**Kick-off: rolling storage cabinet for classrooms**

Primary schools are asking us for a tall, lockable storage cabinet on wheels. Teachers share rooms and want to take class materials and coats along. We plan 1,000 a year, delivered ready to use.

**Contents**
- Four storage boxes of 300 x 300 x 500 mm, each in its own place, with 20 kg allowed at each.
- Beside them, coats: 1,000 mm of free height below the hanging point and 12 kg in all, with a place for hats and bags.
- It locks with a key. Locked, it must withstand a 150 N tug at a handle. Unlocked, it must open with 25 N or less.

**Room**
- It passes upright through openings 900 mm wide and 2,000 mm high.
- Closed, it is at most 750 mm deep.
- Fully open, the whole inside is in reach at once. The cabinet then takes at most 1,000 mm of wall and no more depth than when closed.

**Handling and safety**
- One teacher moves it over vinyl and carpet, so the empty mass should be 80 kg or less.
- Parked, it must neither roll nor swivel away.
- Closed, it stays upright at a 10 degree tilt, whether empty or loaded only at the top.
- Children will hang on open doors. A 25 kg child on the outer edge must not tip the empty cabinet, on carpet too, with a quarter in hand and nothing tying it to the building.
- At its usual place, schools also want to secure it to the wall and free it without tools.

It lives in heated classrooms and gets daily use by adults, with children around it.

We are a school furniture maker. We have panel saws, edge banding, veneer pressing, CNC routing, tube bending, welding, sheet metal work, turning, powder coating and varnishing. Our suppliers cover mouldings, castings, upholstery, plating and hardware.

The designer's answer:

The child on the open door looks like the hardest line in the memo, so I start there. A 25 kg child is 245 N, and with a quarter in hand the empty cabinet may not tip below 307 N. For the strength of the door and its hinge I use 270 N.

**Two doors, folded back**

Sliding doors would give a child no lever, but they always cover half the opening, and the memo wants the whole inside in reach. One wide hinged door reaches about 760 mm from its pin. With the pin 95 mm ahead of the front wheels' worst position, the child hangs 855 mm out. The finished cabinet has about 199 Nm to right it, so it would tip at 233 N, less than the child alone. Two doors halve the reach: their free edges are 383 mm from the pins.

The doors must also clear the aisle, so I let them fold right back along the sides. A wrap-around piano hinge does this, with its barrel outside the case and flush with the door's face. The door swings 264 degrees until its pull meets the side. With the lock's inner end as the outermost point, the open cabinet is about 905 mm wide. The hinge also spreads the child's load. At 180 degrees, 270 N x 383 mm is 103 Nm, and over 28 screws at 50.8 mm pitch the top one is pulled with only about 15 N. The pin lies 27.5 mm ahead of the screws and the leaf ends 7 mm behind them, so prying raises that to about 74 N. Whether short 3 x 12 screws hold this in the plywood is to be tested.

**The inside sets the height**

An upright divider makes two bays 358.5 mm wide. On the left, three shelves and the floor give four places 347 mm high. On the right, a hat shelf sits over a coat rod, with 1,137 mm free below the rod. With the base and casters this comes to 1,651 mm. The doorway would allow more, but extra height only raises the centre of mass.

The case is birch plywood, mostly 15 mm. Chipboard is the usual alternative, but all 74 case screws run into panel edges, where it holds poorly. Shelf stiffness doesn't set the thickness: 230 N over 358.5 mm bends a 15 mm shelf about 0.14 mm, taking 6,000 N/mm². The hinge screws do. Their pilot holes go 11 mm deep, which leaves 4 mm in a 15 mm door or side and would leave 1 mm in a 12 mm one.

Panels sit in housings 6 mm deep, glued and screwed, so the joints bear on wood and not on the screws alone. The back is also 15 mm, glued and screwed on all four edges. It keeps the case square, and it is useful weight far behind the front wheels. A 6 mm back would save about 6.6 kg but lose 33 Nm of righting moment.

**Keeping it on its wheels**

The casters want to be as far apart as possible. Each pair bolts to an 18 mm batten under the case, with the kingpins 48 mm inside the front and rear faces. They can't go further out, because the bolt heads are already 0.5 mm from the rails. Bolting the casters to the floor panel instead would put sixteen bolt heads in the storage space.

With the front forks trailing inward, the wheels stand 230 mm from the middle. The child is then 479 mm ahead of them. Without ballast I have about 140 Nm, and 140 / 0.479 gives 292 N, which is too little on a hard floor and worse on carpet. A case at the full 750 mm depth would move the wheels out 37 mm and add about 42 Nm, but also some 6 kg of plywood, and it would leave no depth for the rear feet named below.

A steel bar in the recess behind the back does more. At 120 x 15 x 730 mm it weighs 10.3 kg and sits 531 mm behind the front wheels, so it adds 54 Nm, and the rear feet add 5 Nm. The total of 199 Nm puts tipping at about 415 N on a hard floor. On carpet that leaves the rear wheels 11 mm higher, I estimate 360 N. The bar takes the cabinet well over its mass target. I would accept that, because a heavy cabinet is a nuisance and a falling one is an injury, but the buyer has to decide.

Backwards, the casters alone are not enough. Braked, empty and closed, the cabinet would start to lift its front wheels at a push of about 132 N at 1.4 m height. So two screw feet stand between the rear casters and reach 70 mm behind the top, on 10 mm steel arms bolted under the rear batten. Wound down to the floor, they bear 341 mm behind the centre of mass, and 888 N x 0.341 m / 1.4 m gives 216 N. Some eleven turns lift them 20 mm, clear of thresholds and carpet.

For the usual parking place, two 1 kN webbing straps are bolted through the back near the top. A release buckle on each frees the cabinet without tools. Straps alone would not do, since the cabinet is also used away from its wall.

**Wheels, locks and catches**

Fully loaded, the cabinet weighs 888 N plus 1,300 N of contents. On an uneven floor two diagonal casters can carry nearly all of it, about 1,094 N or 112 kg each. With the memo's 92 kg of boxes and coats it is 91 kg each. I buy 100 mm casters rated at 110 kg, which is enough for the memo's load and just short of the full one. Before release I must find casters rated for at least 112 kg, or lower the load allowed inside. Their pedal locks both wheel and swivel. A wheel brake alone would let the parked cabinet shift on its forks.

Each door has a tubular cam lock, and its cam turns behind a bent steel strike on the divider with 13.5 mm of overlap. The strikes are bolted back to back through the divider. A 20 N magnetic catch holds each unlocked door. It acts 370 mm from the pin and the hand 345 mm, so opening takes 21.5 N plus hinge friction.

The coat rod is a 25 x 1.5 mm stainless tube. With 150 N at mid-span it sees about 22 N/mm². It drops into open sockets, and set screws hold it.

**Making and assembling 1,000 a year**

At this volume the CNC router makes every wooden piece from sheet, and a simple jig guides the drill for the pilot holes in the edges. The corners of mortises and the roots of tongues keep a 5.5 mm radius, so mortises run 11 mm past each end of their tongues and the panels' shoulders hide the ends. Rails, battens and bearer nest in spare sheet, and the pulls are cut from 12 mm sheet. Strikes are laser cut, bent and zinc plated. The ballast is sawn from flat bar, drilled, tapped and powder coated. The arms of the rear feet are laser cut, tapped and powder coated. Hinges, locks, catches, sockets, casters, feet, straps and screws are bought.

Assembly starts with the casters on their battens. Both battens are drilled alike, but only the rear one takes the arms and feet. The floor is screwed to the rails, and the divider is stood in it and screwed from below. Shelves and back follow. The bearer then covers the divider's screws, so it must come after them. Next come the battens, strikes and catches, then the sides, and then the top, which closes the case. Rod, ballast and straps go in next. The doors come last, complete with their fittings, and are screwed on from outside while shut.

**Against the memo**

- Doorway: met, 798 mm wide and 1,651 mm high.
- Closed depth: met, 676 mm from the pulls to the top's rear edge and 70 mm for the rear feet, together 746 mm. When the rear forks trail outward, their pedals stay within that, at about 720 mm.
- Open: met, about 905 mm of wall, no extra depth, both bays free.
- Boxes: met. The tightest width is 340 mm, beside a strike, the height is 347 mm, and the least depth is 571 mm, behind a lock.
- Coats and hats: met, 1,137 mm below the rod and 205 mm above the hat shelf.
- Shelf and rod loads: designed for 230 N and 150 N. The joints are to be tested.
- Empty mass: missed, 90.5 kg against 80 kg. The ballast and the rear feet account for the excess. Question to the buyer, to be answered before release: may it stay some 11 kg over, or do we pay for lighter plywood and test its hold on the hinge screws, and the child on carpet with it, as lighter panels right the cabinet less?
- Tilt, closed: estimated at about 15 degrees empty and 12 degrees with only the top loaded, against the 10 needed. To be tested.
- Child on a door: 415 N on a hard floor against the 307 N needed. The 360 N on carpet is an estimate, so carpet is to be tested, as is the strength of hinge and door.
- Locked door, 150 N: to be tested. The strike has margin, as 150 N at the edge of its lip gives about 82 N/mm² against the steel's 235, but the thin bought cam is the weaker link.
- Opening force: 21.5 N from the magnet. Hinge friction is to be tested.
- Parking: wheel and swivel both lock. Holding is to be tested.
- Wall: two straps with release buckles. Flush to the wall, the sides would leave a hand only 2 mm, but the rear feet make that 72 mm. Reaching the buckles behind the parked cabinet is to be tested before release, and the wall fixing must be sound.
- Moving: the push that one teacher needs on vinyl and on carpet isn't shown. It has to be measured with the memo's 92 kg inside.
- Daily use: the wear of hinges, locks, catches and casters isn't shown and needs an endurance test.
- Ready to use: met, as it ships assembled.

Two weak spots remain. A pedal is easy to reach only when its fork trails outward. A last push away from the user brings out the front pair, but the rear pair then lies under the case. If the front pair alone doesn't hold the parked cabinet in the test, the rear casters need a brake that is worked from outside the case. And the rear feet help only if the teacher bends down behind the cabinet and winds them to the floor. With the feet left up and the cabinet braked, empty and off its straps, a backward push of about 132 N at 1.4 m height still starts to lift the front wheels. That stays open: the feet need a drive that the teacher can work without reaching behind the cabinet. With the feet down, the cabinet must withstand that push in a test before release, on carpet too.

design.py (build123d, millimetres) builds the pieces and their assembly, and ends with product, the parts list, where each made piece names the folder of its shop programs. Part 1 of 2:

FILE: design.py
"""Rolling two-door cabinet in birch plywood: cubbies on the left, coat space on the right."""
from math import acos, atan2, cos, degrees, hypot, radians, sin

from build123d import *


# Case
HEIGHT, WIDTH = 1651, 762
DEPTH = 620
PLY = 15
FLOOR_T, BATTEN_T, BACK_T = 18, 18, PLY  # the thick back takes screws in its edges and balances the open doors
CASTER_H, RAIL_H = 130, 55
HOUSE, FIT = 6, 0.3  # depth of every housing, and its play for glue
CORNER_R = 5.5  # routed inside corners
EASE_R = 2  # edges that a hand meets inside
BACK_INSET = 16
TONGUE_L = 510
BATTEN_W = 150
TOP_W, TOP_CORNER_R, TOP_EDGE_R = 798, 12, 6
TOP_D, TOP_FRONT = 655, 33  # depth of the top, and its overhang at the front

# Heights within the case are measured from the upper face of the floor panel.
PLINTH = RAIL_H + FLOOR_T
FLOOR_Z = CASTER_H + PLINTH
INNER_H = HEIGHT - PLY - FLOOR_Z
INNER_X = WIDTH / 2 - PLY
SPAN = 2 * (INNER_X + HOUSE)
BAY_W = INNER_X - PLY / 2
BAY_X = (INNER_X + PLY / 2) / 2
FRONT = -DEPTH / 2
BACK_Y = DEPTH / 2 - BACK_INSET - BACK_T / 2
GROOVE_Y = BACK_Y + FIT / 2
INNER_D = DEPTH - BACK_INSET - BACK_T
INNER_Y = FRONT + INNER_D / 2
TOP_Y = FRONT - TOP_FRONT + TOP_D / 2
RAIL_Y = DEPTH / 2 - PLY / 2
BATTEN_Y = DEPTH / 2 - PLY + HOUSE - BATTEN_W / 2
BATTEN_Z = -PLINTH + BATTEN_T / 2
BEARER_L, BEARER_H = DEPTH - 2 * (PLY + FIT), RAIL_H - BATTEN_T
MORTISE_L = TONGUE_L + 4 * CORNER_R  # the shoulders hide its round ends
TOP_GROOVE_L = SPAN + 2 * HOUSE
UPRIGHT_XS = [-(WIDTH - PLY) / 2, 0, (WIDTH - PLY) / 2]
CUBBY_ZS = [i * (INNER_H + PLY) / 4 - PLY / 2 for i in (1, 2, 3)]
HAT_Z = 1220
SHELVES = [*[(-BAY_X, z) for z in CUBBY_ZS], (BAY_X, HAT_Z)]

# Coat rod, dropped into two open sockets for 25 mm tube and held by their set screws
ROD_D, ROD_WALL, ROD_Z, ROD_PLAY, ROD_END_PLAY = 25, 1.5, 1150, 0.2, 1.5
FLANGE_D, FLANGE_T, SOCKET_D, SOCKET_H, SOCKET_SCREW_R, SET_SCREW = 56, 2, 34, 16, 22, (4, 6)
ROD_L = BAY_W - 2 * FLANGE_T - ROD_END_PLAY
SOCKET_SCREWS = [(SOCKET_SCREW_R * cos(radians(a)), SOCKET_SCREW_R * sin(radians(a))) for a in (30, 150, 270)]
SET_SCREW_X = (SOCKET_H + FLANGE_T) / 2

# Wood screws as (diameter, length), and the holes for each diameter
CASE_SCREW, PULL_SCREW, FACE_SCREW = (4, 40), (3.5, 35), (3, 12)
CLEARANCE = {3: 3.4, 3.5: 4, 4: 4.5}
PILOT = {3: 2.1, 3.5: 2.5, 4: 2.8}
RAIL_SCREW_XS = [-242, 0, 242]
JOINT_PITCH = 210
JOINT_YS = [INNER_Y + i * JOINT_PITCH for i in (-1, 0, 1)]
SHELF_YS = JOINT_YS[::2]
BATTEN_SCREW_YS = [-45, 45]
FLOOR_SCREW_XS = [-BAY_X, BAY_X]
FLOOR_SCREWS = [(x, s * RAIL_Y, 0) for s in (-1, 1) for x in FLOOR_SCREW_XS]
BACK_SCREW_XS, BACK_SCREW_ZS = [-240, 240], [INNER_H * i / 8 for i in (1, 3, 5, 7)]
BACK_SCREWS = [*[(0, z) for z in BACK_SCREW_ZS], *SHELVES]
UNDER_SCREWS = [*[(0, y) for y in JOINT_YS], *[(x, BACK_Y) for x in BACK_SCREW_XS]]
TOP_SCREWS = [*[(x, y) for x in UPRIGHT_XS for y in JOINT_YS], *[(x, BACK_Y) for x in BACK_SCREW_XS]]

# Wrap-around piano hinge for 270 degrees, holes at 2 inch pitch; its barrel lies flush with the door's face
KNUCKLE, KNUCKLES, BARREL_D, HINGE_OUT = 12.7, 113, 5, 4
LEAF_T, PIN_D, HINGE_GAP, HINGE_PITCH = 1, 2.5, 3, 50.8
LEAF_W, LEAF_SCREW = 19, 12  # a leaf's width on the wood, and its screws from the wood's edge
HINGE_L = KNUCKLE * KNUCKLES
DOOR_Y = FRONT - HINGE_GAP
HINGE_X, HINGE_Y, HINGE_Z = WIDTH / 2 + HINGE_OUT, DOOR_Y - PLY + BARREL_D / 2, 914 - FLOOR_Z
HEAD_PROUD = 0.5  # screw heads over a leaf
HINGE_HOLES = int(HINGE_L / HINGE_PITCH)
LEAF_ZS = [(i - (HINGE_HOLES - 1) / 2) * HINGE_PITCH for i in range(HINGE_HOLES)]

# Doors and pulls
DOOR_GAP, DOOR_INSET, DOOR_H, DOOR_CORNER_R, DOOR_EDGE_R = 4, 2, 1450, 12, 4
DOOR_W = (WIDTH - DOOR_GAP) / 2 - DOOR_INSET
DOOR_Z = 908 - FLOOR_Z
DOOR_SCREW_X = WIDTH / 2 - DOOR_INSET - LEAF_SCREW
PULL_L, PULL_T, PULL_EDGE_R, PULL_Z = 106, 12, 5, 1110 - FLOOR_Z
PULL_H, PULL_LEG, PULL_GAP, PULL_OUTER_R, PULL_INNER_R = 36, 18, 22, 22, 8
PULL_SCREW_ZS = [-(PULL_L - PULL_LEG) / 2, (PULL_L - PULL_LEG) / 2]

# Tubular cam lock for the standard 19 mm double-D hole, 16 across flats; the user carries the key
LOCK_X, LOCK_Z, BEZEL_D, BEZEL_H, PLUG_D = 40, 1211 - FLOOR_Z, 24, 3.5, 13.5
LOCK_D, LOCK_AF, LOCK_L, LOCK_HOLE_R, LOCK_PLAY, NUT_H = 19, 16, 29, 3.5, 0.4, 4
CAM_L, CAM_W, CAM_T, CAM_SQUARE = 28, 19, 2.5, 7
SQUARE_L = CAM_T - 0.3  # short of the cam, so that the screw clamps it
CAM_PLAY = 2  # between cam and strike
LOCK_WASHER, CAM_WASHER = (19.5, 28, 0.8), (4.1, 14.2, 1)  # bore, outside, thickness
CAM_Y = DOOR_Y - PLY + LOCK_L

# Wide open, the door lies back along the side and its pull meets it.
NOSE = (HINGE_X - LOCK_X - PULL_T / 2 + PULL_EDGE_R, BARREL_D / 2 + PULL_H - PULL_EDGE_R)
DOOR_SWING = 360 - degrees(acos((HINGE_OUT - PULL_EDGE_R) / hypot(*NOSE)) + atan2(NOSE[1], NOSE[0]))

# Strikes and magnetic catches, bolted in pairs through the divider
STRIKE_T, STRIKE_R, STRIKE_H, STRIKE_LIP, STRIKE_L, STRIKE_CORNER_R = 2, 2, 44, 18, 34, 3
STRIKE_Y = CAM_Y - CAM_PLAY - STRIKE_T
STRIKE_BOLT_Y, CATCH_BOLT_Y, BOLT_ZS = 24, 22, [-14, 14]
CATCH_Z, CATCH_W, CATCH_H, KEEPER_T = 800, 14, 44, 1.5
CATCH_X, CATCH_Y = (PLY + CATCH_W) / 2, DOOR_Y + KEEPER_T
BOLTS = [(y, z + dz) for y, z in [(STRIKE_Y + STRIKE_BOLT_Y, LOCK_Z), (CATCH_Y + CATCH_BOLT_Y, CATCH_Z)] for dz in BOLT_ZS]

# Total-lock swivel caster with the stock 94 x 64 plate, M8 coach bolts on 74 x 45 centres
CASTER_X, TRAIL, WHEEL_D, CHEEK_D, HUB_CAP_D = 298, 32, 100, 84, 48
CASTER_Y = DEPTH / 2 - 48  # close behind the rails, for a long wheelbase against tipping
PLATE, PLATE_HOLES, PLATE_HOLE_D = (94, 64, 2.5), (74, 45), 9
BOLT_D, BOLT_L, BOLT_HEAD, NECK, NECK_H, NECK_R = 8, 30, (20, 4.5), 8.4, 5, 1.75  # DIN 603
BOLT_HOLE_D, NECK_SEAT = 8.2, 8.5
WHEEL_W, FORK_W, AXLE_D, KINGPIN_D, CROWN_Z, RACE_Z = 32, 48, 10, 12, 116, 124
PIVOT_X, PIVOT_Z, PIVOT_D, PEDAL_L, PEDAL_R = TRAIL + 20, 108, 5, 42, 6
PEDAL_W = FORK_W + 5
SHOE_R, SHOE_ANGLE, BRAKE_SWING = 5, 46, 12
CASTER_BOLTS = [(s * CASTER_X + i * PLATE_HOLES[0] / 2, BATTEN_Y - CASTER_Y + j * PLATE_HOLES[1] / 2)
                for s in (-1, 1) for i in (-1, 1) for j in (-1, 1)]

# Against tipping: a steel bar low in the recess behind the back, and two wall straps high in it, bolted through the back
BALLAST_L, BALLAST_T, BALLAST_H, BALLAST_R = 2 * INNER_X - 2, 15, 120, 1
STRAP_L, STRAP_W, STRAP_T, BUCKLE, STRAP_Z = 300, 25, 2, (32, 10, 60), INNER_H - 60
BACK_BOLT, BACK_BOLT_HOLE_D, BACK_WASHER = (6, 30), 6.6, (6.4, 18, 1.6)
BACK_BOLT_XS = [-BAY_X, BAY_X]
BACK_BOLTS = [(x, z) for z in (BALLAST_H / 2, STRAP_Z) for x in BACK_BOLT_XS]
RECESS_Y = BACK_Y + BACK_T / 2

# Rear feet against a backward push, on arms under the rear batten; wound down on parking, and drawn lifted to roll
FOOT_REACH, FOOT_D, FOOT_H, FOOT_LIFT, FOOT_SCREW = 70, 40, 15, 20, (12, 125)  # the reach is behind the top
FOOT_XS = [-170, 170]  # clear of the swivelling casters
FOOT_Y = TOP_Y + TOP_D / 2 + FOOT_REACH - FOOT_D / 2
FOOT_OUT = FOOT_Y - BATTEN_Y
ARM_W, ARM_T, ARM_R = 25, 10, 10

X, Y, Z = Vector(1, 0, 0), Vector(0, 1, 0), Vector(0, 0, 1)
ABOVE, BELOW = (Align.CENTER, Align.CENTER, Align.MIN), (Align.CENTER, Align.CENTER, Align.MAX)


def facing(way, points):
    """Places at the points, their z axes pointing that way."""
    return [Plane(origin=point, z_dir=way).location for point in points]


def countersink(screw, way, points):
    with Locations(facing(way, points)):
        CounterSinkHole(CLEARANCE[screw[0]] / 2, screw[0], FLOOR_T, counter_sink_angle=90)


def pilot(screw, through, way, points):
    """Pilot holes for screws that first pass through so much of another piece."""
    with Locations(facing(way, points)):
        Hole(PILOT[screw[0]] / 2, screw[1] - through + 0.5)


def housing(plane, points, length, width, radius=0):
    """Routs mortises, grooves or rebates into the face that lies on the plane."""
    with BuildSketch(plane) as cut:
        with Locations(points):
            RectangleRounded(length, width, radius) if radius else Rectangle(length, width)
    extrude(cut.sketch, -HOUSE, mode=Mode.SUBTRACT)


def tongued(depth, length, ends=(-1, 1)):
    """A panel's outline, its depth along x, with a shouldered tongue at the given ends."""
    centre = INNER_Y - (FRONT + depth / 2)
    with BuildSketch() as outline:
        Rectangle(depth, length)
        with Locations([(centre, end * (length + HOUSE) / 2) for end in ends]):
            Rectangle(TONGUE_L, HOUSE)
        roots = [v for v in outline.vertices() if abs(v.X) < depth / 2 - 1 and abs(v.Y) < length / 2 + 1]
        fillet(roots, CORNER_R)
    return outline.sketch


# The uprights and the back have their origin at the level of the floor panel.
def side_outline():
    return Plane.YZ * Pos(0, (INNER_H - PLINTH) / 2) * tongued(DEPTH, INNER_H + PLINTH, [1])


def divider_outline():
    return Plane.YZ * Pos(INNER_Y, INNER_H / 2) * tongued(INNER_D, INNER_H)


def shelf_outline():
    return Pos(0, INNER_Y) * Rot(Z=90) * tongued(INNER_D, BAY_W)


def side_screws(shelf_zs):
    return ([(y, z) for z in shelf_zs for y in SHELF_YS] + [(y, -FLOOR_T / 2) for y in JOINT_YS]
            + [(s * BATTEN_Y + y, BATTEN_Z) for s in (-1, 1) for y in BATTEN_SCREW_YS] + [(BACK_Y, z) for z in BACK_SCREW_ZS])


def socket_pilots(x):
    pilot(FACE_SCREW, FLANGE_T, X, [(x, INNER_Y + y, ROD_Z + z) for y, z in SOCKET_SCREWS])


def side(shelf_zs, rod):
    """A side with its inner face at x = 0, looking toward +x."""
    with BuildPart() as part:
        extrude(side_outline(), PLY, dir=-X)
        fillet(part.edges().filter_by(Axis.Z).group_by(Axis.Y)[-1].sort_by(Axis.X)[0], EASE_R)
        housing(Plane.YZ, [(0, -FLOOR_T / 2 + FIT / 2)], DEPTH, FLOOR_T + FIT)
        housing(Plane.YZ, [(0, BATTEN_Z)], DEPTH, BATTEN_T)
        housing(Plane.YZ, [(s * RAIL_Y, -PLINTH + RAIL_H / 2) for s in (-1, 1)], PLY, RAIL_H)
        housing(Plane.YZ, [(GROOVE_Y, INNER_H / 2)], BACK_T + FIT, INNER_H)
        housing(Plane.YZ, [(INNER_Y, z + FIT / 2) for z in shelf_zs], MORTISE_L, PLY + FIT, CORNER_R)
        if rod:
            socket_pilots(0)
        countersink(CASE_SCREW, -X, [(-PLY, y, z) for y, z in side_screws(shelf_zs)])
        pilot(CASE_SCREW, PLY - HOUSE, Z, [(-PLY / 2, y, INNER_H + HOUSE) for y in JOINT_YS])
        pilot(FACE_SCREW, LEAF_T + HEAD_PROUD, -X, [(-PLY, FRONT + LEAF_SCREW, HINGE_Z + z) for z in LEAF_ZS])
    return part.part


def make_left_side():
    return side(CUBBY_ZS, rod=False)


def make_right_side():
    return mirror(side([HAT_Z], rod=True), Plane.YZ)


def make_divider():
    with BuildPart() as divider:
        extrude(divider_outline(), PLY / 2, both=True)
        fillet(divider.edges().filter_by(Axis.Z).group_by(Axis.Y)[0], EASE_R)
        for s, shelf_zs in [(-1, CUBBY_ZS), (1, [HAT_Z])]:
            face = Plane(origin=s * PLY / 2 * X, x_dir=s * Y, z_dir=s * X)
            housing(face, [(s * INNER_Y, z + FIT / 2) for z in shelf_zs], MORTISE_L, PLY + FIT, CORNER_R)
            countersink(CASE_SCREW, -s * X, [(-s * PLY / 2, y, z) for y in SHELF_YS for z in shelf_zs])
        socket_pilots(PLY / 2)
        with Locations(facing(X, [(0, y, z) for y, z in BOLTS])):
            Hole(CLEARANCE[4] / 2)
        pilot(CASE_SCREW, PLY - HOUSE, Z, [(0, y, INNER_H + HOUSE) for y in JOINT_YS])
        pilot(CASE_SCREW, FLOOR_T - HOUSE, -Z, [(0, y, -HOUSE) for y in JOINT_YS])
        pilot(CASE_SCREW, BACK_T, Y, [(0, FRONT + INNER_D, z) for z in BACK_SCREW_ZS])
    return divider.part


def make_shelf():
    with BuildPart() as shelf:
        extrude(shelf_outline(), PLY / 2, both=True)
        fillet(shelf.edges().filter_by(Axis.X).group_by(Axis.Y)[0], EASE_R)
        for s in (-1, 1):
            pilot(CASE_SCREW, PLY - HOUSE, s * X, [(s * (BAY_W / 2 + HOUSE), y, 0) for y in SHELF_YS])
        pilot(CASE_SCREW, BACK_T, Y, [(0, FRONT + INNER_D, 0)])
    return shelf.part


def make_floor():
    with BuildPart() as floor:
        Box(SPAN, DEPTH, FLOOR_T, align=BELOW)
        fillet(floor.edges().filter_by(Axis.X).group_by(Axis.Y)[0].sort_by(Axis.Z)[-1], EASE_R)
        housing(Plane.XY, [(0, INNER_Y)], PLY + FIT, MORTISE_L, CORNER_R)
        housing(Plane.XY, [(0, GROOVE_Y)], SPAN, BACK_T + FIT)
        countersink(CASE_SCREW, -Z, [(x, y, -FLOOR_T) for x, y in UNDER_SCREWS])
        countersink(CASE_SCREW, Z, FLOOR_SCREWS)
        for s in (-1, 1):
            pilot(CASE_SCREW, PLY - HOUSE, s * X, [(s * SPAN / 2, y, -FLOOR_T / 2) for y in JOINT_YS])
    return floor.part


def top_outline():
    with BuildSketch() as outline:
        with Locations((0, TOP_Y)):
            RectangleRounded(TOP_W, TOP_D, TOP_CORNER_R)
    return outline.sketch


def make_top():
    with BuildPart() as top:
        extrude(top_outline(), PLY)
        fillet(top.edges().filter_by(Plane.XY), TOP_EDGE_R)
        under = Plane(origin=(0, 0, 0), x_dir=Y, z_dir=-Z)
        housing(under, [(INNER_Y, x) for x in UPRIGHT_XS], MORTISE_L, PLY + FIT, CORNER_R)
        housing(under, [(GROOVE_Y, 0)], BACK_T + FIT, TOP_GROOVE_L, CORNER_R)
        countersink(CASE_SCREW, Z, [(x, y, PLY) for x, y in TOP_SCREWS])
    return top.part


def make_back():  # glued into grooves and screwed on all four edges, it keeps the case square
    with BuildPart() as back:
        with BuildSketch(Plane.XZ):
            with Locations((0, INNER_H / 2)):
                Rectangle(SPAN, INNER_H + 2 * HOUSE)
        extrude(amount=BACK_T / 2, both=True)
        countersink(CASE_SCREW, Y, [(x, BACK_T / 2, z) for x, z in BACK_SCREWS])
        with Locations(facing(Y, [(x, 0, z) for x, z in BACK_BOLTS])):
            Hole(BACK_BOLT_HOLE_D / 2)
        for s in (-1, 1):
            pilot(CASE_SCREW, PLY - HOUSE, s * X, [(s * SPAN / 2, 0, z) for z in BACK_SCREW_ZS])
        pilot(CASE_SCREW, PLY - HOUSE, Z, [(x, 0, INNER_H + HOUSE) for x in BACK_SCREW_XS])
        pilot(CASE_SCREW, FLOOR_T - HOUSE, -Z, [(x, 0, -HOUSE) for x in BACK_SCREW_XS])
    return back.part


def make_rail():
    with BuildPart() as rail:
        Box(SPAN, PLY, RAIL_H, align=ABOVE)
        housing(Plane.ZX.offset(PLY / 2), [(BATTEN_T / 2, 0)], BATTEN_T, SPAN)  # rebate for the batten
        countersink(CASE_SCREW, -Y, [(x, -PLY / 2, BATTEN_T / 2) for x in RAIL_SCREW_XS])
        pilot(CASE_SCREW, FLOOR_T, Z, [(x, 0, RAIL_H) for x in FLOOR_SCREW_XS])
    return rail.part


def make_batten():
    with BuildPart() as batten:
        Box(SPAN, BATTEN_W, BATTEN_T)
        with Locations(CASTER_BOLTS):
            Hole(BOLT_HOLE_D / 2)
        with Locations([(x, y) for x in FOOT_XS for y in BATTEN_SCREW_YS]):  # for the foot arms, used at the rear only
            Hole(BACK_BOLT_HOLE_D / 2)
        housing(Plane.XY.offset(BATTEN_T / 2), CASTER_BOLTS, NECK_SEAT, NECK_SEAT, NECK_R)  # keeps the bolts from turning
        countersink(CASE_SCREW, -Z, [(0, 0, -BATTEN_T / 2)])
        pilot(CASE_SCREW, PLY - HOUSE, -Y, [(x, -BATTEN_W / 2, 0) for x in RAIL_SCREW_XS])
        for s in (-1, 1):
            pilot(CASE_SCREW, PLY - HOUSE, s * X, [(s * SPAN / 2, y, 0) for y in BATTEN_SCREW_YS])
    return batten.part


def make_bearer():  # carries the divider's load from the floor into both battens
    with BuildPart() as bearer:
        Box(PLY, BEARER_L, BEARER_H, align=ABOVE)
        pilot(CASE_SCREW, BATTEN_T, -Z, [(0, s * BATTEN_Y, 0) for s in (-1, 1)])
    return bearer.part


def make_ballast():  # stands on the floor panel over the rear rail, and outweighs a child on an open door
    with BuildPart() as ballast:
        with BuildSketch(Plane.YZ):
            RectangleRounded(BALLAST_T, BALLAST_H, BALLAST_R)
        extrude(amount=BALLAST_L / 2, both=True)
        with Locations(facing(Y, [(x, 0, 0) for x in BACK_BOLT_XS])):
            Hole(BACK_BOLT[0] / 2)  # tapped through
    return ballast.part


def make_foot_arm():  # its origin is under the middle of the batten, and it reaches out toward +y
    with BuildPart() as arm:
        with BuildSketch():
            with Locations((0, (FOOT_OUT + BATTEN_SCREW_YS[0]) / 2)):
                RectangleRounded(ARM_W, FOOT_OUT - BATTEN_SCREW_YS[0] + ARM_W, ARM_R)
        extrude(amount=-ARM_T)
        with Locations([(0, y) for y in BATTEN_SCREW_YS]):
            Hole(BACK_BOLT[0] / 2)  # tapped through
        with Locations((0, FOOT_OUT)):
            Hole(FOOT_SCREW[0] / 2)  # tapped through


    return arm.part


# The doors have their origin on the cabinet's centre line, in the plane of their back faces.
def door_outline(hand):
    with BuildSketch(Plane.XZ) as outline:
        with Locations((hand * (DOOR_GAP + DOOR_W) / 2, DOOR_Z)):
            RectangleRounded(DOOR_W, DOOR_H, DOOR_CORNER_R)
    return outline.sketch


def lock_hole(hand):
    with BuildSketch(Plane.XZ) as hole:
        with Locations((hand * LOCK_X, LOCK_Z)):
            Circle((LOCK_D + LOCK_PLAY) / 2)
            Rectangle(LOCK_AF + LOCK_PLAY, 2 * LOCK_D, mode=Mode.INTERSECT)
        fillet(hole.vertices(), LOCK_HOLE_R)
    return hole.sketch


def pull_seats(hand):  # mortises for the pull's feet
    with BuildSketch(Plane.XZ.offset(PLY)) as seats:
        with Locations([(hand * LOCK_X, PULL_Z + z) for z in PULL_SCREW_ZS]):
            RectangleRounded(PULL_T + FIT, PULL_LEG + FIT, PULL_EDGE_R)
    return seats.sketch

def door(hand):
    with BuildPart() as part:
        extrude(door_outline(hand), PLY, dir=-Y)
        fillet(part.faces().sort_by(Axis.Y)[0].edges(), DOOR_EDGE_R)
        fillet(part.faces().sort_by(Axis.Y)[-1].edges(), EASE_R)
        extrude(lock_hole(hand), PLY, dir=-Y, mode=Mode.SUBTRACT)
        extrude(pull_seats(hand), HOUSE, dir=Y, mode=Mode.SUBTRACT)
        countersink(PULL_SCREW, Y, [(hand * LOCK_X, 0, PULL_Z + z) for z in PULL_SCREW_ZS])
        pilot(FACE_SCREW, LEAF_T + HEAD_PROUD, Y, [(hand * DOOR_SCREW_X, 0, HINGE_Z + z) for z in LEAF_ZS])
        pilot(FACE_SCREW, KEEPER_T, Y, [(hand * CATCH_X, 0, CATCH_Z + z) for z in BOLT_ZS])
    return part.part


def make_left_door():
    return door(-1)


def make_right_door():
    return door(1)


def pull_outline():
    with BuildSketch() as outline:
        Rectangle(PULL_L, HOUSE + PULL_H, align=(Align.CENTER, Align.MIN))
        fillet(outline.vertices().group_by(Axis.Y)[-1], PULL_OUTER_R)
        RectangleRounded(PULL_L - 2 * PULL_LEG, 2 * (HOUSE + PULL_GAP), PULL_INNER_R, mode=Mode.SUBTRACT)
    return outline.sketch


def make_pull():
    with BuildPart() as pull:
        extrude(pull_outline(), PULL_T / 2, both=True)
        fillet([e for e in pull.edges().filter_by(Plane.XY) if e.center().Y > 0.1], PULL_EDGE_R)
        pilot(PULL_SCREW, PLY - HOUSE, -Y, [(x, 0, 0) for x in PULL_SCREW_ZS])
    return pull.part


def make_coat_rod():
    with BuildPart() as rod:
        with BuildSketch(Plane.YZ):
            Circle(ROD_D / 2)
            Circle(ROD_D / 2 - ROD_WALL, mode=Mode.SUBTRACT)
        extrude(amount=ROD_L / 2, both=True)
    return rod.part


def make_strike():
    with BuildPart() as strike:
        with BuildSketch() as section:
            Rectangle(STRIKE_LIP, STRIKE_T, align=Align.MIN)
            Rectangle(STRIKE_T, STRIKE_L, align=Align.MIN)
            fillet(section.vertices().sort_by_distance((STRIKE_T, STRIKE_T, 0))[0], STRIKE_R)
            fillet(section.vertices().sort_by_distance((0, 0, 0))[0], STRIKE_R + STRIKE_T)
        extrude(amount=STRIKE_H / 2, both=True)
        fillet(strike.edges().filter_by(Axis.Y).group_by(Axis.X)[-1]
               + strike.edges().filter_by(Axis.X).group_by(Axis.Y)[-1], STRIKE_CORNER_R)
        with Locations(facing(X, [(0, STRIKE_BOLT_Y, z) for z in BOLT_ZS])):
            Hole(CLEARANCE[4] / 2)
    return strike.part

# Bought units
def hinge_leaf(to_case):
    # One leaf with its knuckles; the pin is a wire of its own, drawn as one with the case leaf
    if to_case:  # cranked, it lies on the side's outer face
        x, y = HINGE_OUT - LEAF_T / 2, FRONT - HINGE_Y
        bends, way, head = [(0, 0), (x, BARREL_D), (x, y + LEAF_W)], -X, (x - LEAF_T / 2, y + LEAF_SCREW)
    else:  # it wraps round the door's edge onto its back face
        x, y = HINGE_OUT + DOOR_INSET, DOOR_Y - HINGE_Y + LEAF_T / 2
        bends, way, head = [(0, 0), (x - LEAF_T / 2, 0), (x - LEAF_T / 2, y), (x + LEAF_W, y)], Y, (x + LEAF_SCREW, y + LEAF_T / 2)
    knuckles = [(0, 0, (i - (KNUCKLES - 1) / 2) * KNUCKLE) for i in range(KNUCKLES)]
    with BuildPart() as leaf:
        with BuildSketch():
            with BuildLine():
                FilletPolyline(bends, radius=1.5 * LEAF_T)
            trace(line_width=LEAF_T)
            Circle(BARREL_D / 2)
        extrude(amount=HINGE_L / 2, both=True)
        with Locations(knuckles[1::2] if to_case else knuckles[::2]):
            Box(BARREL_D + 0.6, BARREL_D + 0.6, KNUCKLE + 0.2, mode=Mode.SUBTRACT)
        if to_case:
            Cylinder(PIN_D / 2, HINGE_L)
        else:
            Hole(PIN_D / 2 + 0.05)
        with Locations(facing(way, [(*head, z) for z in LEAF_ZS])):
            CounterSinkHole(CLEARANCE[3] / 2, 3 - HEAD_PROUD, LEAF_T + 1, counter_sink_angle=90)
    return leaf.part


def make_lock_shell():
    with BuildPart() as shell:
        with BuildSketch():
            Circle(LOCK_D / 2)
            Rectangle(LOCK_AF, LOCK_D, mode=Mode.INTERSECT)
        extrude(amount=-(LOCK_L - 0.1))
        Cylinder(BEZEL_D / 2, BEZEL_H, align=ABOVE)
        fillet(shell.edges().group_by(Axis.Z)[-1], BEZEL_H - 0.5)
        with Locations((0, 0, BEZEL_H)):
            CounterBoreHole(5.05, PLUG_D / 2 + 0.05, 12)
        with Locations((PLUG_D / 2, 0, BEZEL_H)):
            Box(2.4, 2, 4, mode=Mode.SUBTRACT)  # notch for the key's lug
    return shell.part


def make_lock_plug():
    with BuildPart() as plug:
        with Locations((0, 0, BEZEL_H - 0.5)):
            Cylinder(3.2, 5, align=BELOW)  # centre post in the ring keyway
            Hole(1, 1.5)
        with Locations((0, 0, BEZEL_H - 5.5)):
            Cylinder(PLUG_D / 2, 6.45, align=BELOW)
        with Locations((0, 0, -LOCK_L)):
            Cylinder(5, LOCK_L - 5, align=ABOVE)
            Box(CAM_SQUARE, CAM_SQUARE, SQUARE_L, align=BELOW)
            Hole(2, 9)
    return plug.part


def make_lock_cam():
    with BuildPart() as cam:
        with BuildSketch():
            SlotCenterPoint(((CAM_L - CAM_W / 2) / 2, 0), (0, 0), CAM_W)
            Rectangle(CAM_SQUARE + 0.1, CAM_SQUARE + 0.1, mode=Mode.SUBTRACT)
        extrude(amount=-CAM_T)
    return cam.part


def make_catch():
    with BuildPart() as catch:
        Box(CATCH_W, 15, CATCH_H, align=(Align.MIN, Align.MIN, Align.CENTER))
        Box(STRIKE_T, CATCH_BOLT_Y + 7, CATCH_H, align=(Align.MIN, Align.MIN, Align.CENTER))
        with Locations(facing(X, [(0, CATCH_BOLT_Y, z) for z in BOLT_ZS])):
            Hole(CLEARANCE[4] / 2)
    return catch.part


def make_catch_plate():
    with BuildPart() as plate:
        with BuildSketch(Plane.XZ):
            RectangleRounded(CATCH_W, CATCH_H, 2)
        extrude(amount=-KEEPER_T)
        countersink(FACE_SCREW, Y, [(0, KEEPER_T, z) for z in BOLT_ZS])
    return plate.part


def make_rod_socket():
    with BuildPart() as socket:
        with BuildSketch(Plane.YZ):
            Circle(SOCKET_D / 2)
            SlotCenterPoint((0, SOCKET_D / 2), (0, 0), ROD_D + ROD_PLAY, mode=Mode.SUBTRACT)
        extrude(amount=SOCKET_H)
        with BuildSketch(Plane.YZ):
            Circle(FLANGE_D / 2)
        extrude(amount=FLANGE_T)
        countersink(FACE_SCREW, X, [(FLANGE_T, y, z) for y, z in SOCKET_SCREWS])
        with Locations(facing(-Y, [(SET_SCREW_X, -SOCKET_D / 2, 0)])):
            Hole(SET_SCREW[0] / 2, SOCKET_D / 2)
    return socket.part


def make_wall_strap():  # it hangs unused; its lower half is screwed to the wall, and the buckle frees the cabinet to roll
    # Webbing, eyelets and buckle are drawn as one
    with BuildPart() as strap:
        with BuildSketch(Plane.XZ):
            SlotCenterPoint((0, -STRAP_L / 2), (0, 0), STRAP_W)
            with Locations((0, 0), (0, -STRAP_L)):
                Circle(BACK_BOLT_HOLE_D / 2, mode=Mode.SUBTRACT)
        extrude(amount=-STRAP_T)
        with Locations((0, 0, -STRAP_L / 2)):
            Box(*BUCKLE, align=(Align.CENTER, Align.MIN, Align.CENTER))
    return strap.part


def make_rear_foot():  # turned by hand at its base
    # Base and spindle are drawn as one
    with BuildPart() as foot:
        Cylinder(FOOT_D / 2, FOOT_H, align=ABOVE)
        fillet(foot.edges().filter_by(GeomType.CIRCLE), 2)
        with Locations((0, 0, FOOT_H)):
            Cylinder(FOOT_SCREW[0] / 2, FOOT_SCREW[1], align=ABOVE)
    return foot.part


# The caster's parts have their origin on the ground under the kingpin, and trail toward +x.
AXLE = Plane.XZ.shift_origin((TRAIL, 0, WHEEL_D / 2))
PIVOT = Plane.XZ.shift_origin((PIVOT_X, 0, PIVOT_Z))


def make_caster_plate():
    with BuildPart() as plate:
        with BuildSketch(Plane.XY.offset(CASTER_H)):
            RectangleRounded(PLATE[0], PLATE[1], 8)
            with GridLocations(*PLATE_HOLES, 2, 2):
                Circle(PLATE_HOLE_D / 2, mode=Mode.SUBTRACT)
        extrude(amount=-PLATE[2])
        with Locations((0, 0, RACE_Z)):
            Cylinder(25, CASTER_H - RACE_Z, align=ABOVE)
            Cylinder(KINGPIN_D / 2, 18, align=BELOW)
        with Locations((0, 0, RACE_Z - 15)):
            Cylinder(KINGPIN_D / 2 + 3, 3, align=BELOW)
    return plate.part


def make_caster_fork():
    with BuildPart() as fork:
        with BuildSketch(Plane.XZ) as cheek:
            Polygon((-8, WHEEL_D / 2), (PIVOT_X + 12, WHEEL_D / 2), (PIVOT_X, 80), (PIVOT_X + 8, 96),
                    (PIVOT_X + 8, CROWN_Z), (-8, CROWN_Z), align=None)
            with Locations((TRAIL, WHEEL_D / 2)):
                Circle(CHEEK_D / 2)
            fillet([v for v in cheek.vertices() if v.X > PIVOT_X - 1 and WHEEL_D / 2 < v.Y < 100], 6)
        extrude(amount=FORK_W / 2, both=True)
        fillet(fork.edges().filter_by(Plane.XZ), 2)
        with BuildSketch(Plane.XZ):  # kingpin boss
            Polygon((0, 58), (12, 58), (23, 86), (23, RACE_Z), (0, RACE_Z), align=None)
        revolve(axis=Axis.Z)
        for s in (-1, 1):
            with Locations(facing(s * Y, [(TRAIL, s * FORK_W / 2, WHEEL_D / 2)])):
                Cone(CHEEK_D / 2 - 5, CHEEK_D / 2 - 12, 2.5, align=ABOVE)
                Cone(HUB_CAP_D / 2 + 1, HUB_CAP_D / 2 - 1, 4, align=ABOVE)
            with Locations(facing(s * Y, [(TRAIL - 4, s * FORK_W / 2, 97)])):
                Cone(6.5, 5.5, 1, align=ABOVE)
        with Locations(AXLE):
            Cylinder(WHEEL_D / 2 + 1.5, WHEEL_W + 2, mode=Mode.SUBTRACT)
            Cylinder(AXLE_D / 2, WHEEL_W + 2)
        with Locations((PIVOT_X - PEDAL_R - 1, 0, PIVOT_Z + PEDAL_R)):
            Box(30, WHEEL_W + 2, 40, align=(Align.MIN, Align.CENTER, Align.MAX), mode=Mode.SUBTRACT)
        with Locations(PIVOT):
            Hole(PIVOT_D / 2)
        with Locations(facing(-Z, [(0, 0, RACE_Z - 30)])):
            CounterBoreHole(KINGPIN_D / 2 + 0.05, KINGPIN_D / 2 + 3.5, 15.1)
    return fork.part


def make_caster_wheel():
    with BuildPart() as wheel:
        with Locations(AXLE):
            Cylinder(WHEEL_D / 2, WHEEL_W)
            fillet(wheel.edges().filter_by(GeomType.CIRCLE), 8)
            Cylinder(10, WHEEL_W + 1.6)
            Hole(AXLE_D / 2 + 0.05)
    return wheel.part


def make_caster_pedal():
    reach = WHEEL_D / 2 + SHOE_R
    braked = Vector(TRAIL + reach * cos(radians(SHOE_ANGLE)) - PIVOT_X, WHEEL_D / 2 + reach * sin(radians(SHOE_ANGLE)) - PIVOT_Z)
    shoe = braked.rotate(Axis.Z, BRAKE_SWING)
    with BuildPart() as pedal:
        with BuildSketch(PIVOT):  # raised tread, with an ear outside each cheek of the fork
            RectangleRounded(20, 14, 4)
            with Locations(((PEDAL_L + 2) / 2, PEDAL_R)):
                RectangleRounded(PEDAL_L - 2, 2 * PEDAL_R, 5)
        extrude(amount=PEDAL_W / 2, both=True)
        with Locations(PIVOT):
            Box(24, 30, FORK_W + 1, mode=Mode.SUBTRACT)
        with BuildSketch(PIVOT):  # hub and shoe between the cheeks
            SlotCenterPoint((shoe.X / 2, 0), (0, 0), 2 * PEDAL_R)
            SlotCenterPoint((shoe.X, shoe.Y / 2), shoe, 2 * SHOE_R)
        extrude(amount=WHEEL_W / 2 + 0.7, both=True)
        with Locations(PIVOT):
            Hole(PIVOT_D / 2 + 0.05)
    return pedal.part


def make_caster_rivet():
    with BuildPart() as rivet:
        with Locations(PIVOT):
            Cylinder(PIVOT_D / 2, PEDAL_W + 1)
        for s in (-1, 1):
            with BuildSketch(PIVOT.offset(s * (PEDAL_W / 2 + 0.2))):
                RectangleRounded(10, 12, 2)
            extrude(amount=s * 1.5)
    return rivet.part


# Standard parts
def wood_screw(d, length):
    with BuildPart() as screw:
        with BuildSketch(Plane.XZ):
            Polygon((0, 0), (0, -length), (0.15, -length), (d / 2, 1.2 * d - length), (d / 2, -d / 2), (d, 0), align=None)
        revolve(axis=Axis.Z)
        for angle in (0, 90):
            Box(d, d / 5, d * 0.6, rotation=(0, 0, angle), mode=Mode.SUBTRACT)
    return screw.part


def pan_screw(d, length):
    with BuildPart() as screw:
        Cylinder(d, {4: 3.1, 6: 4.6}[d], align=ABOVE)
        fillet(screw.edges().group_by(Axis.Z)[-1], 1.5)
        Cylinder(d / 2, length, align=BELOW)
    return screw.part


def set_screw(d, length):
    with BuildPart() as screw:
        Cylinder(d / 2, length, align=BELOW)
        with BuildSketch():
            RegularPolygon(d / 4, 6, major_radius=False)
        extrude(amount=-d / 2, mode=Mode.SUBTRACT)
    return screw.part


def coach_bolt():
    with BuildPart() as bolt:
        with BuildSketch(Plane.XZ):
            with BuildLine():
                rim = Polyline((0, BOLT_HEAD[1]), (0, -BOLT_L), (BOLT_D / 2, -BOLT_L), (BOLT_D / 2, 0), (BOLT_HEAD[0] / 2, 0), (BOLT_HEAD[0] / 2, 0.5))
                TangentArc(rim @ 0, rim @ 1, tangent=(1, 0))
            make_face()
        revolve(axis=Axis.Z)
        with BuildSketch():
            RectangleRounded(NECK, NECK, NECK_R)
        extrude(amount=-NECK_H)
    return bolt.part


def nut(flats, height, bore, collar=0):
    """A hexagon nut, with a collar for its nylon insert."""
    with BuildPart() as part:
        with BuildSketch():
            RegularPolygon(flats / 2, 6, major_radius=False)
        extrude(amount=height)
        if collar:
            Cylinder(flats / 2 - 0.4, height + collar, align=ABOVE)
        Hole(bore / 2)
    return part.part


def washer(bore, outside, thickness):
    with BuildPart() as part:
        Cylinder(outside / 2, thickness, align=ABOVE)
        Hole(bore / 2)
    return part.part


if __name__ == "__main__":
    case = Pos(0, 0, FLOOR_Z)
    HANDS = (-1, 1)
    turned = {-1: Rot(), 1: Rot(Y=180)}  # left-hand fittings are turned over for the right hand
    ends = [case, case * Rot(Z=180)]  # front and rear
    battens = [end * Pos(0, -BATTEN_Y, BATTEN_Z) for end in ends]
    corners = [(sx, sy) for sy in HANDS for sx in HANDS]
    casters = [Pos(sx * CASTER_X, sy * CASTER_Y, 0) * Rot(Z=90 + 90 * sx) for sx, sy in corners]
    bolts = [batten * Pos(x, y, 0) for batten in battens for x, y in CASTER_BOLTS]
    hinges = [case * Pos(s * HINGE_X, HINGE_Y, HINGE_Z) * turned[s] for s in HANDS]
    locks = [case * Pos(s * LOCK_X, DOOR_Y - PLY, LOCK_Z) * turned[s] * Rot(X=90) for s in HANDS]
    sockets = [case * Pos(BAY_X, INNER_Y, ROD_Z) * Rot(Z=angle) * Pos(-BAY_W / 2, 0, 0) for angle in (0, 180)]
    case_screws = {  # each row: the way the heads look, and their places
        "front rail": (-Y, [(x, FRONT, BATTEN_Z) for x in RAIL_SCREW_XS]),
        "rear rail": (Y, [(x, -FRONT, BATTEN_Z) for x in RAIL_SCREW_XS]),
        "divider": (-Z, [(0, y, -FLOOR_T) for y in JOINT_YS]),
        "under the back": (-Z, [(x, BACK_Y, -FLOOR_T) for x in BACK_SCREW_XS]),
        "floor": (Z, FLOOR_SCREWS),
        "cubbies": (X, [(PLY / 2, y, z) for z in CUBBY_ZS for y in SHELF_YS]),
        "hat shelf": (-X, [(-PLY / 2, y, HAT_Z) for y in SHELF_YS]),
        "left side": (-X, [(-WIDTH / 2, y, z) for y, z in side_screws(CUBBY_ZS)]),
        "right side": (X, [(WIDTH / 2, y, z) for y, z in side_screws([HAT_Z])]),
        "top": (Z, [(x, y, INNER_H + PLY) for x, y in TOP_SCREWS]),
        "back": (Y, [(x, RECESS_Y, z) for x, z in BACK_SCREWS]),
        "bearer": (-Z, [(0, s * BATTEN_Y, -PLINTH) for s in HANDS]),
    }
    proud = LEAF_T + HEAD_PROUD
    case_leaf_screws = [place for s in HANDS for place in facing(s * X, [(s * (WIDTH / 2 + proud), FRONT + LEAF_SCREW, HINGE_Z + z) for z in LEAF_ZS])]
    door_leaf_screws = facing(Y, [(s * DOOR_SCREW_X, DOOR_Y + proud, HINGE_Z + z) for s in HANDS for z in LEAF_ZS])
    socket_screws = facing(X, [(FLANGE_T, y, z) for y, z in SOCKET_SCREWS])
    back_bolts = facing(-Y, [(x, RECESS_Y - BACK_T, z) for x, z in BACK_BOLTS])
    strap_nuts = facing(Y, [(x, RECESS_Y + STRAP_T, STRAP_Z) for x in BACK_BOLT_XS])
    foot_bolts = [case * Pos(x, BATTEN_Y + y, BATTEN_T - PLINTH) for x in FOOT_XS for y in BATTEN_SCREW_YS]

    shelf, rail, batten, pull, strike = make_shelf(), make_rail(), make_batten(), make_pull(), make_strike()
    case_leaf, door_leaf, catch, catch_plate = hinge_leaf(True), hinge_leaf(False), make_catch(), make_catch_plate()
    shell, plug, cam, lock_nut = make_lock_shell(), make_lock_plug(), make_lock_cam(), nut(22, NUT_H, LOCK_D)
    plate, fork, wheel = make_caster_plate(), make_caster_fork(), make_caster_wheel()
    pedal, rivet, socket, rod_screw = make_caster_pedal(), make_caster_rivet(), make_rod_socket(), set_screw(*SET_SCREW)
    case_screw, pull_screw, face_screw = (wood_screw(*s) for s in (CASE_SCREW, PULL_SCREW, FACE_SCREW))
    cam_screw, m4_screw, m4_nut = pan_screw(4, 10), pan_screw(4, 25), nut(7, 3.2, 4, 1.8)
    lock_washer, cam_washer = washer(*LOCK_WASHER), washer(*CAM_WASHER)
    m8_bolt, m8_nut = coach_bolt(), nut(13, 5.5, BOLT_D, 2.5)
    strap, m6_screw, m6_washer, m6_nut = make_wall_strap(), pan_screw(*BACK_BOLT), washer(*BACK_WASHER), nut(10, 5.2, BACK_BOLT[0], 1.8)
    foot_arm, rear_foot = make_foot_arm(), make_rear_foot()

    assembly = Compound(children=[
        case * make_floor(),  # Floor-1
        case * Pos(-INNER_X, 0, 0) * make_left_side(),  # Left side-1
        case * Pos(INNER_X, 0, 0) * make_right_side(),  # Right side-1
        case * make_divider(),  # Divider-1
        case * Pos(0, BACK_Y, 0) * make_back(),  # Back-1
        case * Pos(0, 0, INNER_H) * make_top(),  # Top-1
        *[case * Pos(x, 0, z) * shelf for x, z in SHELVES],  # Shelf
        *[end * Pos(0, -RAIL_Y, -PLINTH) * rail for end in ends],  # Rail
        *[place * batten for place in battens],  # Batten
        case * Pos(0, 0, BATTEN_T - PLINTH) * make_bearer(),  # Bearer-1
        case * Pos(BAY_X, INNER_Y, ROD_Z - ROD_PLAY / 2) * make_coat_rod(),  # Coat rod-1
        *[place * socket for place in sockets],  # Rod socket
        *[place * hole * face_screw for place in sockets for hole in socket_screws],  # Socket screw
        *[place * Pos(SET_SCREW_X, -ROD_D / 2 - SET_SCREW[1], 0) * Rot(X=90) * rod_screw for place in sockets],  # Rod screw
        case * Pos(0, DOOR_Y, 0) * make_left_door(),  # Left door-1
        case * Pos(0, DOOR_Y, 0) * make_right_door(),  # Right door-1
        *[case * Plane((s * LOCK_X, DOOR_Y - PLY + HOUSE, PULL_Z), x_dir=Z, z_dir=X).location * pull for s in HANDS],  # Pull
        *[case * Pos(s * PLY / 2, STRIKE_Y, LOCK_Z) * turned[-s] * strike for s in HANDS],  # Strike
        *[case * Pos(s * PLY / 2, CATCH_Y, CATCH_Z) * turned[-s] * catch for s in HANDS],  # Catch
        *[case * Pos(s * CATCH_X, DOOR_Y, CATCH_Z) * catch_plate for s in HANDS],  # Catch plate
        *[place * case_leaf for place in hinges],  # Hinge case leaf
        *[place * door_leaf for place in hinges],  # Hinge door leaf
        *[place * shell for place in locks],  # Lock shell
        *[place * plug for place in locks],  # Lock plug
        *[place * Pos(0, 0, -PLY - LOCK_WASHER[2]) * lock_washer for place in locks],  # Lock washer
        *[place * Pos(0, 0, -PLY - LOCK_WASHER[2] - NUT_H) * lock_nut for place in locks],  # Lock nut

        *[place * Pos(0, 0, -LOCK_L) * cam for place in locks],  # Lock cam
        *[place * Pos(0, 0, -LOCK_L - CAM_T) * Rot(X=180) * cam_washer for place in locks],  # Cam washer
        *[place * Pos(0, 0, -LOCK_L - CAM_T - CAM_WASHER[2]) * Rot(X=180) * cam_screw for place in locks],  # Cam screw
        *[place * plate for place in casters],  # Caster plate
        *[place * fork for place in casters],  # Caster fork
        *[place * wheel for place in casters],  # Caster wheel
        *[place * pedal for place in casters],  # Caster pedal
        *[place * rivet for place in casters],  # Caster rivet
        *[place * Pos(0, 0, BATTEN_T / 2) * m8_bolt for place in bolts],  # Caster bolt
        *[place * Pos(0, 0, -BATTEN_T / 2 - PLATE[2]) * Rot(X=180) * m8_nut for place in bolts],  # Caster nut
        *[case * place * m4_screw for place in facing(X, [(PLY / 2 + STRIKE_T, y, z) for y, z in BOLTS])],  # Divider bolt
        *[case * place * m4_nut for place in facing(-X, [(-PLY / 2 - STRIKE_T, y, z) for y, z in BOLTS])],  # Divider nut
        *[case * place * case_screw for row in case_screws.values() for place in facing(*row)],  # Case screw
        *[case * place * face_screw for place in case_leaf_screws],  # Case leaf screw
        *[case * place * face_screw for place in door_leaf_screws],  # Door leaf screw
        *[case * place * face_screw for place in facing(Y, [(s * CATCH_X, CATCH_Y, CATCH_Z + z) for s in HANDS for z in BOLT_ZS])],  # Plate screw
        *[case * place * pull_screw for place in facing(Y, [(s * LOCK_X, DOOR_Y, PULL_Z + z) for s in HANDS for z in PULL_SCREW_ZS])],  # Pull screw
        case * Pos(0, RECESS_Y + BALLAST_T / 2, BALLAST_H / 2) * make_ballast(),  # Ballast-1
        *[case * Pos(x, RECESS_Y, STRAP_Z) * strap for x in BACK_BOLT_XS],  # Wall strap
        *[case * place * Pos(0, 0, BACK_WASHER[2]) * m6_screw for place in back_bolts],  # Back bolt
        *[case * place * m6_washer for place in back_bolts + strap_nuts],  # Back washer
        *[case * place * Pos(0, 0, BACK_WASHER[2]) * m6_nut for place in strap_nuts],  # Strap nut
        *[case * Pos(x, BATTEN_Y, -PLINTH) * foot_arm for x in FOOT_XS],  # Foot arm
        *[place * m6_washer for place in foot_bolts],  # Foot washer
        *[place * Pos(0, 0, BACK_WASHER[2]) * m6_screw for place in foot_bolts],  # Foot bolt
        *[Pos(x, FOOT_Y, FOOT_LIFT) * rear_foot for x in FOOT_XS],  # Rear foot
    ])

    def copies(name, count, batch=1):
        """The names of the first, second, ... batch of so many copies."""
        return [f"{name}-{(batch - 1) * count + i + 1}" for i in range(count)]

    def put(names, way, travel):
        return {"put": names, "from": way, "travel": travel}

    def inside(names, *moves):
        """What is brought in through the open front."""
        return {"put": names, "path": [*moves, -DEPTH * Y]}

    numbers = iter(range(1, 100))
    rows = {row: put([f"Case screw-{next(numbers)}" for _ in points], way, 45) for row, (way, points) in case_screws.items()}
    WOODEN = ["Floor", "Left side", "Right side", "Divider", "Back", "Top", "Shelf", "Rail", "Batten", "Bearer", "Left door", "Right door"]
    HINGE = {"bought": "brass-plated wrap-around piano hinge, 270 degrees, for 15 mm doors, holes at 50.8, cut to 1435", "material": "steel DC01", "finish": "brass"}
    BRASS_PLATED = {"material": "cold-heading steel C10C", "finish": "brass"}
    LOCK = {"bought": "tubular cam lock 19 x 29, quarter turn clockwise, keyed alike, with two keys", "material": "zinc", "finish": "chrome"}
    # The pedal brakes the wheel and locks the swivel; the swivel's toothed ring and pawl are not drawn
    CASTER = {"bought": "total-lock swivel caster 100 x 32 (wheel and swivel brake), plate 94 x 64, 110 kg"}
    bodies, joints, stops, order = {"case": []}, [], [], []

    for n, (sx, sy) in enumerate(corners, 1):
        x, y = sx * CASTER_X, sy * CASTER_Y
        bodies |= {f"fork {n}": [f"Caster fork-{n}", f"Caster rivet-{n}"], f"wheel {n}": [f"Caster wheel-{n}"], f"pedal {n}": [f"Caster pedal-{n}"]}
        joints += [
            {"name": f"swivel {n}", "type": "hinge", "on": "case", "moves": f"fork {n}", "at": [x, y, RACE_Z], "axis": Z},
            {"name": f"wheel {n}", "type": "hinge", "on": f"fork {n}", "moves": f"wheel {n}", "at": [x - sx * TRAIL, y, WHEEL_D / 2], "axis": Y},
            {"name": f"brake {n}", "type": "hinge", "on": f"fork {n}", "moves": f"pedal {n}", "at": [x - sx * PIVOT_X, y, PIVOT_Z],
             "axis": -sx * Y, "range": [0, BRAKE_SWING], "holds_by": [f"Caster pedal-{n}", f"Caster fork-{n}"]}]
        stops += [{"joint": f"brake {n}", "at": 0, "between": [f"Caster pedal-{n}", f"Caster fork-{n}"]},
                  {"joint": f"brake {n}", "at": BRAKE_SWING, "between": [f"Caster pedal-{n}", f"Caster wheel-{n}"]}]

    for n, end, way in [(1, "front", -Y), (2, "rear", Y)]:
        order.append({"group": f"{end} base", "steps": [
            {"put": [f"Batten-{n}"]},
            *[put([f"Caster {part}-{k}" for part in ("plate", "fork", "wheel", "pedal", "rivet")], -Z, 30) for k in (2 * n - 1, 2 * n)],
            put(copies("Caster nut", 8, n)[::2], way, 30), put(copies("Caster nut", 8, n)[1::2], -way, 30),
            put(copies("Caster bolt", 8, n), Z, 35)]})
    order[-1]["steps"] += [  # the rear base also carries the feet
        put(copies("Foot arm", 2), -Z, 30), put(copies("Foot washer", 4), Z, 30), put(copies("Foot bolt", 4), Z, 35),
        put(copies("Rear foot", 2), -Z, 45)]
    order += [
        {"put": ["Floor-1"]}, put(copies("Rail", 2), -Z, 30), rows["floor"], put(["Divider-1"], Z, 30), rows["divider"],
        put(copies("Shelf", 3), -X, 30), rows["cubbies"], put(["Shelf-4"], X, 30), rows["hat shelf"],
        {"put": ["Back-1"], "path": [10 * Z, 40 * Y]}, rows["back"], rows["under the back"],
        put(["Bearer-1"], -Z, 60), put(["@front base"], -Z, 30), put(["@rear base"], -Z, 30), rows["bearer"], rows["front rail"], rows["rear rail"],
        put(["Strike-1", "Catch-1"], -X, 30), put(["Strike-2", "Catch-2"], X, 30),
        put(copies("Divider bolt", 4), X, 30), put(copies("Divider nut", 4), -X, 20),
        put(["Left side-1"], -X, 30), rows["left side"], put(["Right side-1"], X, 30), rows["right side"], put(["Top-1"], Z, 30), rows["top"],
        inside(["Rod socket-1"], 20 * X), inside(copies("Socket screw", 3), 35 * X),
        inside(["Rod socket-2"], -20 * X), inside(copies("Socket screw", 3, 2), -35 * X),
        inside(["Coat rod-1"], 30 * Z), inside(["Rod screw-1"]), inside(["Rod screw-2"], 10 * Y, -30 * Z),
        put(["Ballast-1", *copies("Wall strap", 2)], Y, 30), inside(copies("Back washer", 4)), inside(copies("Back bolt", 4)),
        put(copies("Back washer", 2, 3), Y, 30), put(copies("Strap nut", 2), Y, 30)]

    glued = {  # each piece, and those that it is glued to
        "Divider-1": ["Floor-1", "Top-1"], "Back-1": ["Floor-1", "Top-1", "Left side-1", "Right side-1"], "Bearer-1": ["Floor-1"],
        "Floor-1": ["Left side-1", "Right side-1"], "Left side-1": ["Top-1"], "Right side-1": ["Top-1"],
        **{name: ["Divider-1", "Left side-1"] for name in copies("Shelf", 3)}, "Shelf-4": ["Divider-1", "Right side-1"],
        **{f"Rail-{n}": ["Floor-1", "Left side-1", "Right side-1"] for n in (1, 2)},
        **{f"Batten-{n}": [f"Rail-{n}", "Left side-1", "Right side-1"] for n in (1, 2)},
        "Pull-1": ["Left door-1"], "Pull-2": ["Right door-1"]}

    for n, s, hand in [(1, -1, "Left"), (2, 1, "Right")]:
        leaf, lock = f"{hand.lower()} door", f"{hand.lower()} lock"
        leaf_screws, pull_screws, plate_screws = copies("Door leaf screw", HINGE_HOLES, n), copies("Pull screw", 2, n), copies("Plate screw", 2, n)
        bodies[leaf] = [f"{name}-{n}" for name in ("Pull", "Hinge door leaf", "Lock shell", "Lock washer", "Lock nut", "Catch plate")]
        bodies[leaf] += [f"{hand} door-1", *leaf_screws, *pull_screws, *plate_screws]
        bodies[lock] = [f"{name}-{n}" for name in ("Lock plug", "Lock cam", "Cam washer", "Cam screw")]
        joints += [
            {"name": leaf, "type": "hinge", "on": "case", "moves": leaf, "at": [s * HINGE_X, HINGE_Y, FLOOR_Z + HINGE_Z], "axis": s * Z,
             "range": [0, DOOR_SWING], "after": {lock: 90},
             "holds_by": "hand"},  # free when open; when shut, the magnetic catch holds it
            {"name": lock, "type": "hinge", "on": leaf, "moves": lock, "at": [s * LOCK_X, DOOR_Y, FLOOR_Z + LOCK_Z], "axis": Y,
             "range": [0, 90], "holds_by": [f"Lock plug-{n}", f"Lock shell-{n}"]}]  # a key turns it, and pins hold it
        stops += [{"joint": leaf, "at": 0, "between": [f"Catch plate-{n}", f"Catch-{n}"]},
                  {"joint": leaf, "at": DOOR_SWING, "between": [f"Pull-{n}", f"{hand} side-1"]}]
        fittings = [
            {"put": [f"{hand} door-1"]}, put([f"Pull-{n}"], -Y, 30), put(pull_screws, Y, 40),
            put([f"Catch plate-{n}"], Y, 10), put(plate_screws, Y, 15),
            put([f"Lock shell-{n}", f"Lock plug-{n}"], -Y, 40), put([f"Lock washer-{n}"], Y, 25), put([f"Lock nut-{n}"], Y, 25),
            put([f"Lock cam-{n}"], Y, 10), put([f"Cam washer-{n}"], Y, 10), put([f"Cam screw-{n}"], Y, 15),
            put([f"Hinge case leaf-{n}", f"Hinge door leaf-{n}"], s * X, 30), put(leaf_screws, Y, 15)]
        order += [{"group": f"fitted {leaf}", "steps": fittings}, {"put": [f"@fitted {leaf}"], "path": [s * 20 * X, -60 * Y]},
                  put(copies("Case leaf screw", HINGE_HOLES, n), s * X, 15)]

    product = {
        "name": "Rolling two-door storage cabinet",
        "yearly": 1000,
        "pieces": {
            **{name: {"folder": name.lower().replace(" ", "_"), "material": "plywood", "finish": "maple"} for name in WOODEN},
            "Pull": {"folder": "pull", "material": "plywood", "finish": "beech"},
            "Coat rod": {"folder": "coat_rod", "material": "stainless steel 304", "finish": "stainless steel"},
            "Strike": {"folder": "strike", "material": "mild steel S235", "finish": "zinc steel"},
            "Ballast": {"folder": "ballast", "material": "mild steel S235", "finish": "black paint",
                        "threads": [{"male": False, "d": BACK_BOLT[0], "pitch": 1, "from": [x, -BALLAST_T / 2, 0], "to": [x, BALLAST_T / 2, 0]}
                                    for x in BACK_BOLT_XS]},
            "Wall strap": {"bought": "adjustable anti-tip strap 25 x 300, 1 kN, with eyelets, release buckle, wall screw and plug",
                           "material": "fabric", "finish": "black plastic", "grams": 25},
            "Back bolt": {"bought": "ISO7045 M6x30"}, "Strap nut": {"bought": "ISO7040 M6"},
            "Back washer": {"bought": "large washer DIN 9021 M6, 6.4 x 18 x 1.6", "material": "steel DC01", "finish": "zinc steel"},
            "Foot arm": {"folder": "foot_arm", "material": "mild steel S235", "finish": "black paint",
                         "threads": [*[{"male": False, "d": BACK_BOLT[0], "pitch": 1, "from": [0, y, 0], "to": [0, y, -ARM_T]}
                                       for y in BATTEN_SCREW_YS],
                                     {"male": False, "d": FOOT_SCREW[0], "pitch": 1.75, "from": [0, FOOT_OUT, -ARM_T], "to": [0, FOOT_OUT, 0]}]},
            "Foot washer": {"bought": "large washer DIN 9021 M6, 6.4 x 18 x 1.6", "material": "steel DC01", "finish": "zinc steel"},
            "Foot bolt": {"bought": "ISO7045 M6x30"},
            "Rear foot": {"bought": "levelling foot, ribbed plastic base 40 x 15 with non-slip sole, steel spindle M12 x 125",
                          "material": "PA6-GF30", "finish": "black plastic", "grams": 115,
                          "threads": [{"male": True, "d": FOOT_SCREW[0], "pitch": 1.75, "from": [0, 0, FOOT_H], "to": [0, 0, FOOT_H + FOOT_SCREW[1]]}]},
            "Hinge case leaf": HINGE, "Hinge door leaf": HINGE,
            "Lock shell": {**LOCK, "threads": [{"male": True, "d": LOCK_D, "pitch": 1, "from": [0, 0, -2], "to": [0, 0, 1 - LOCK_L]}]},
            "Lock plug": {**LOCK, "threads": [{"male": False, "d": 4, "pitch": 0.7, "from": [0, 0, -LOCK_L - SQUARE_L], "to": [0, 0, 9 - LOCK_L]}]},
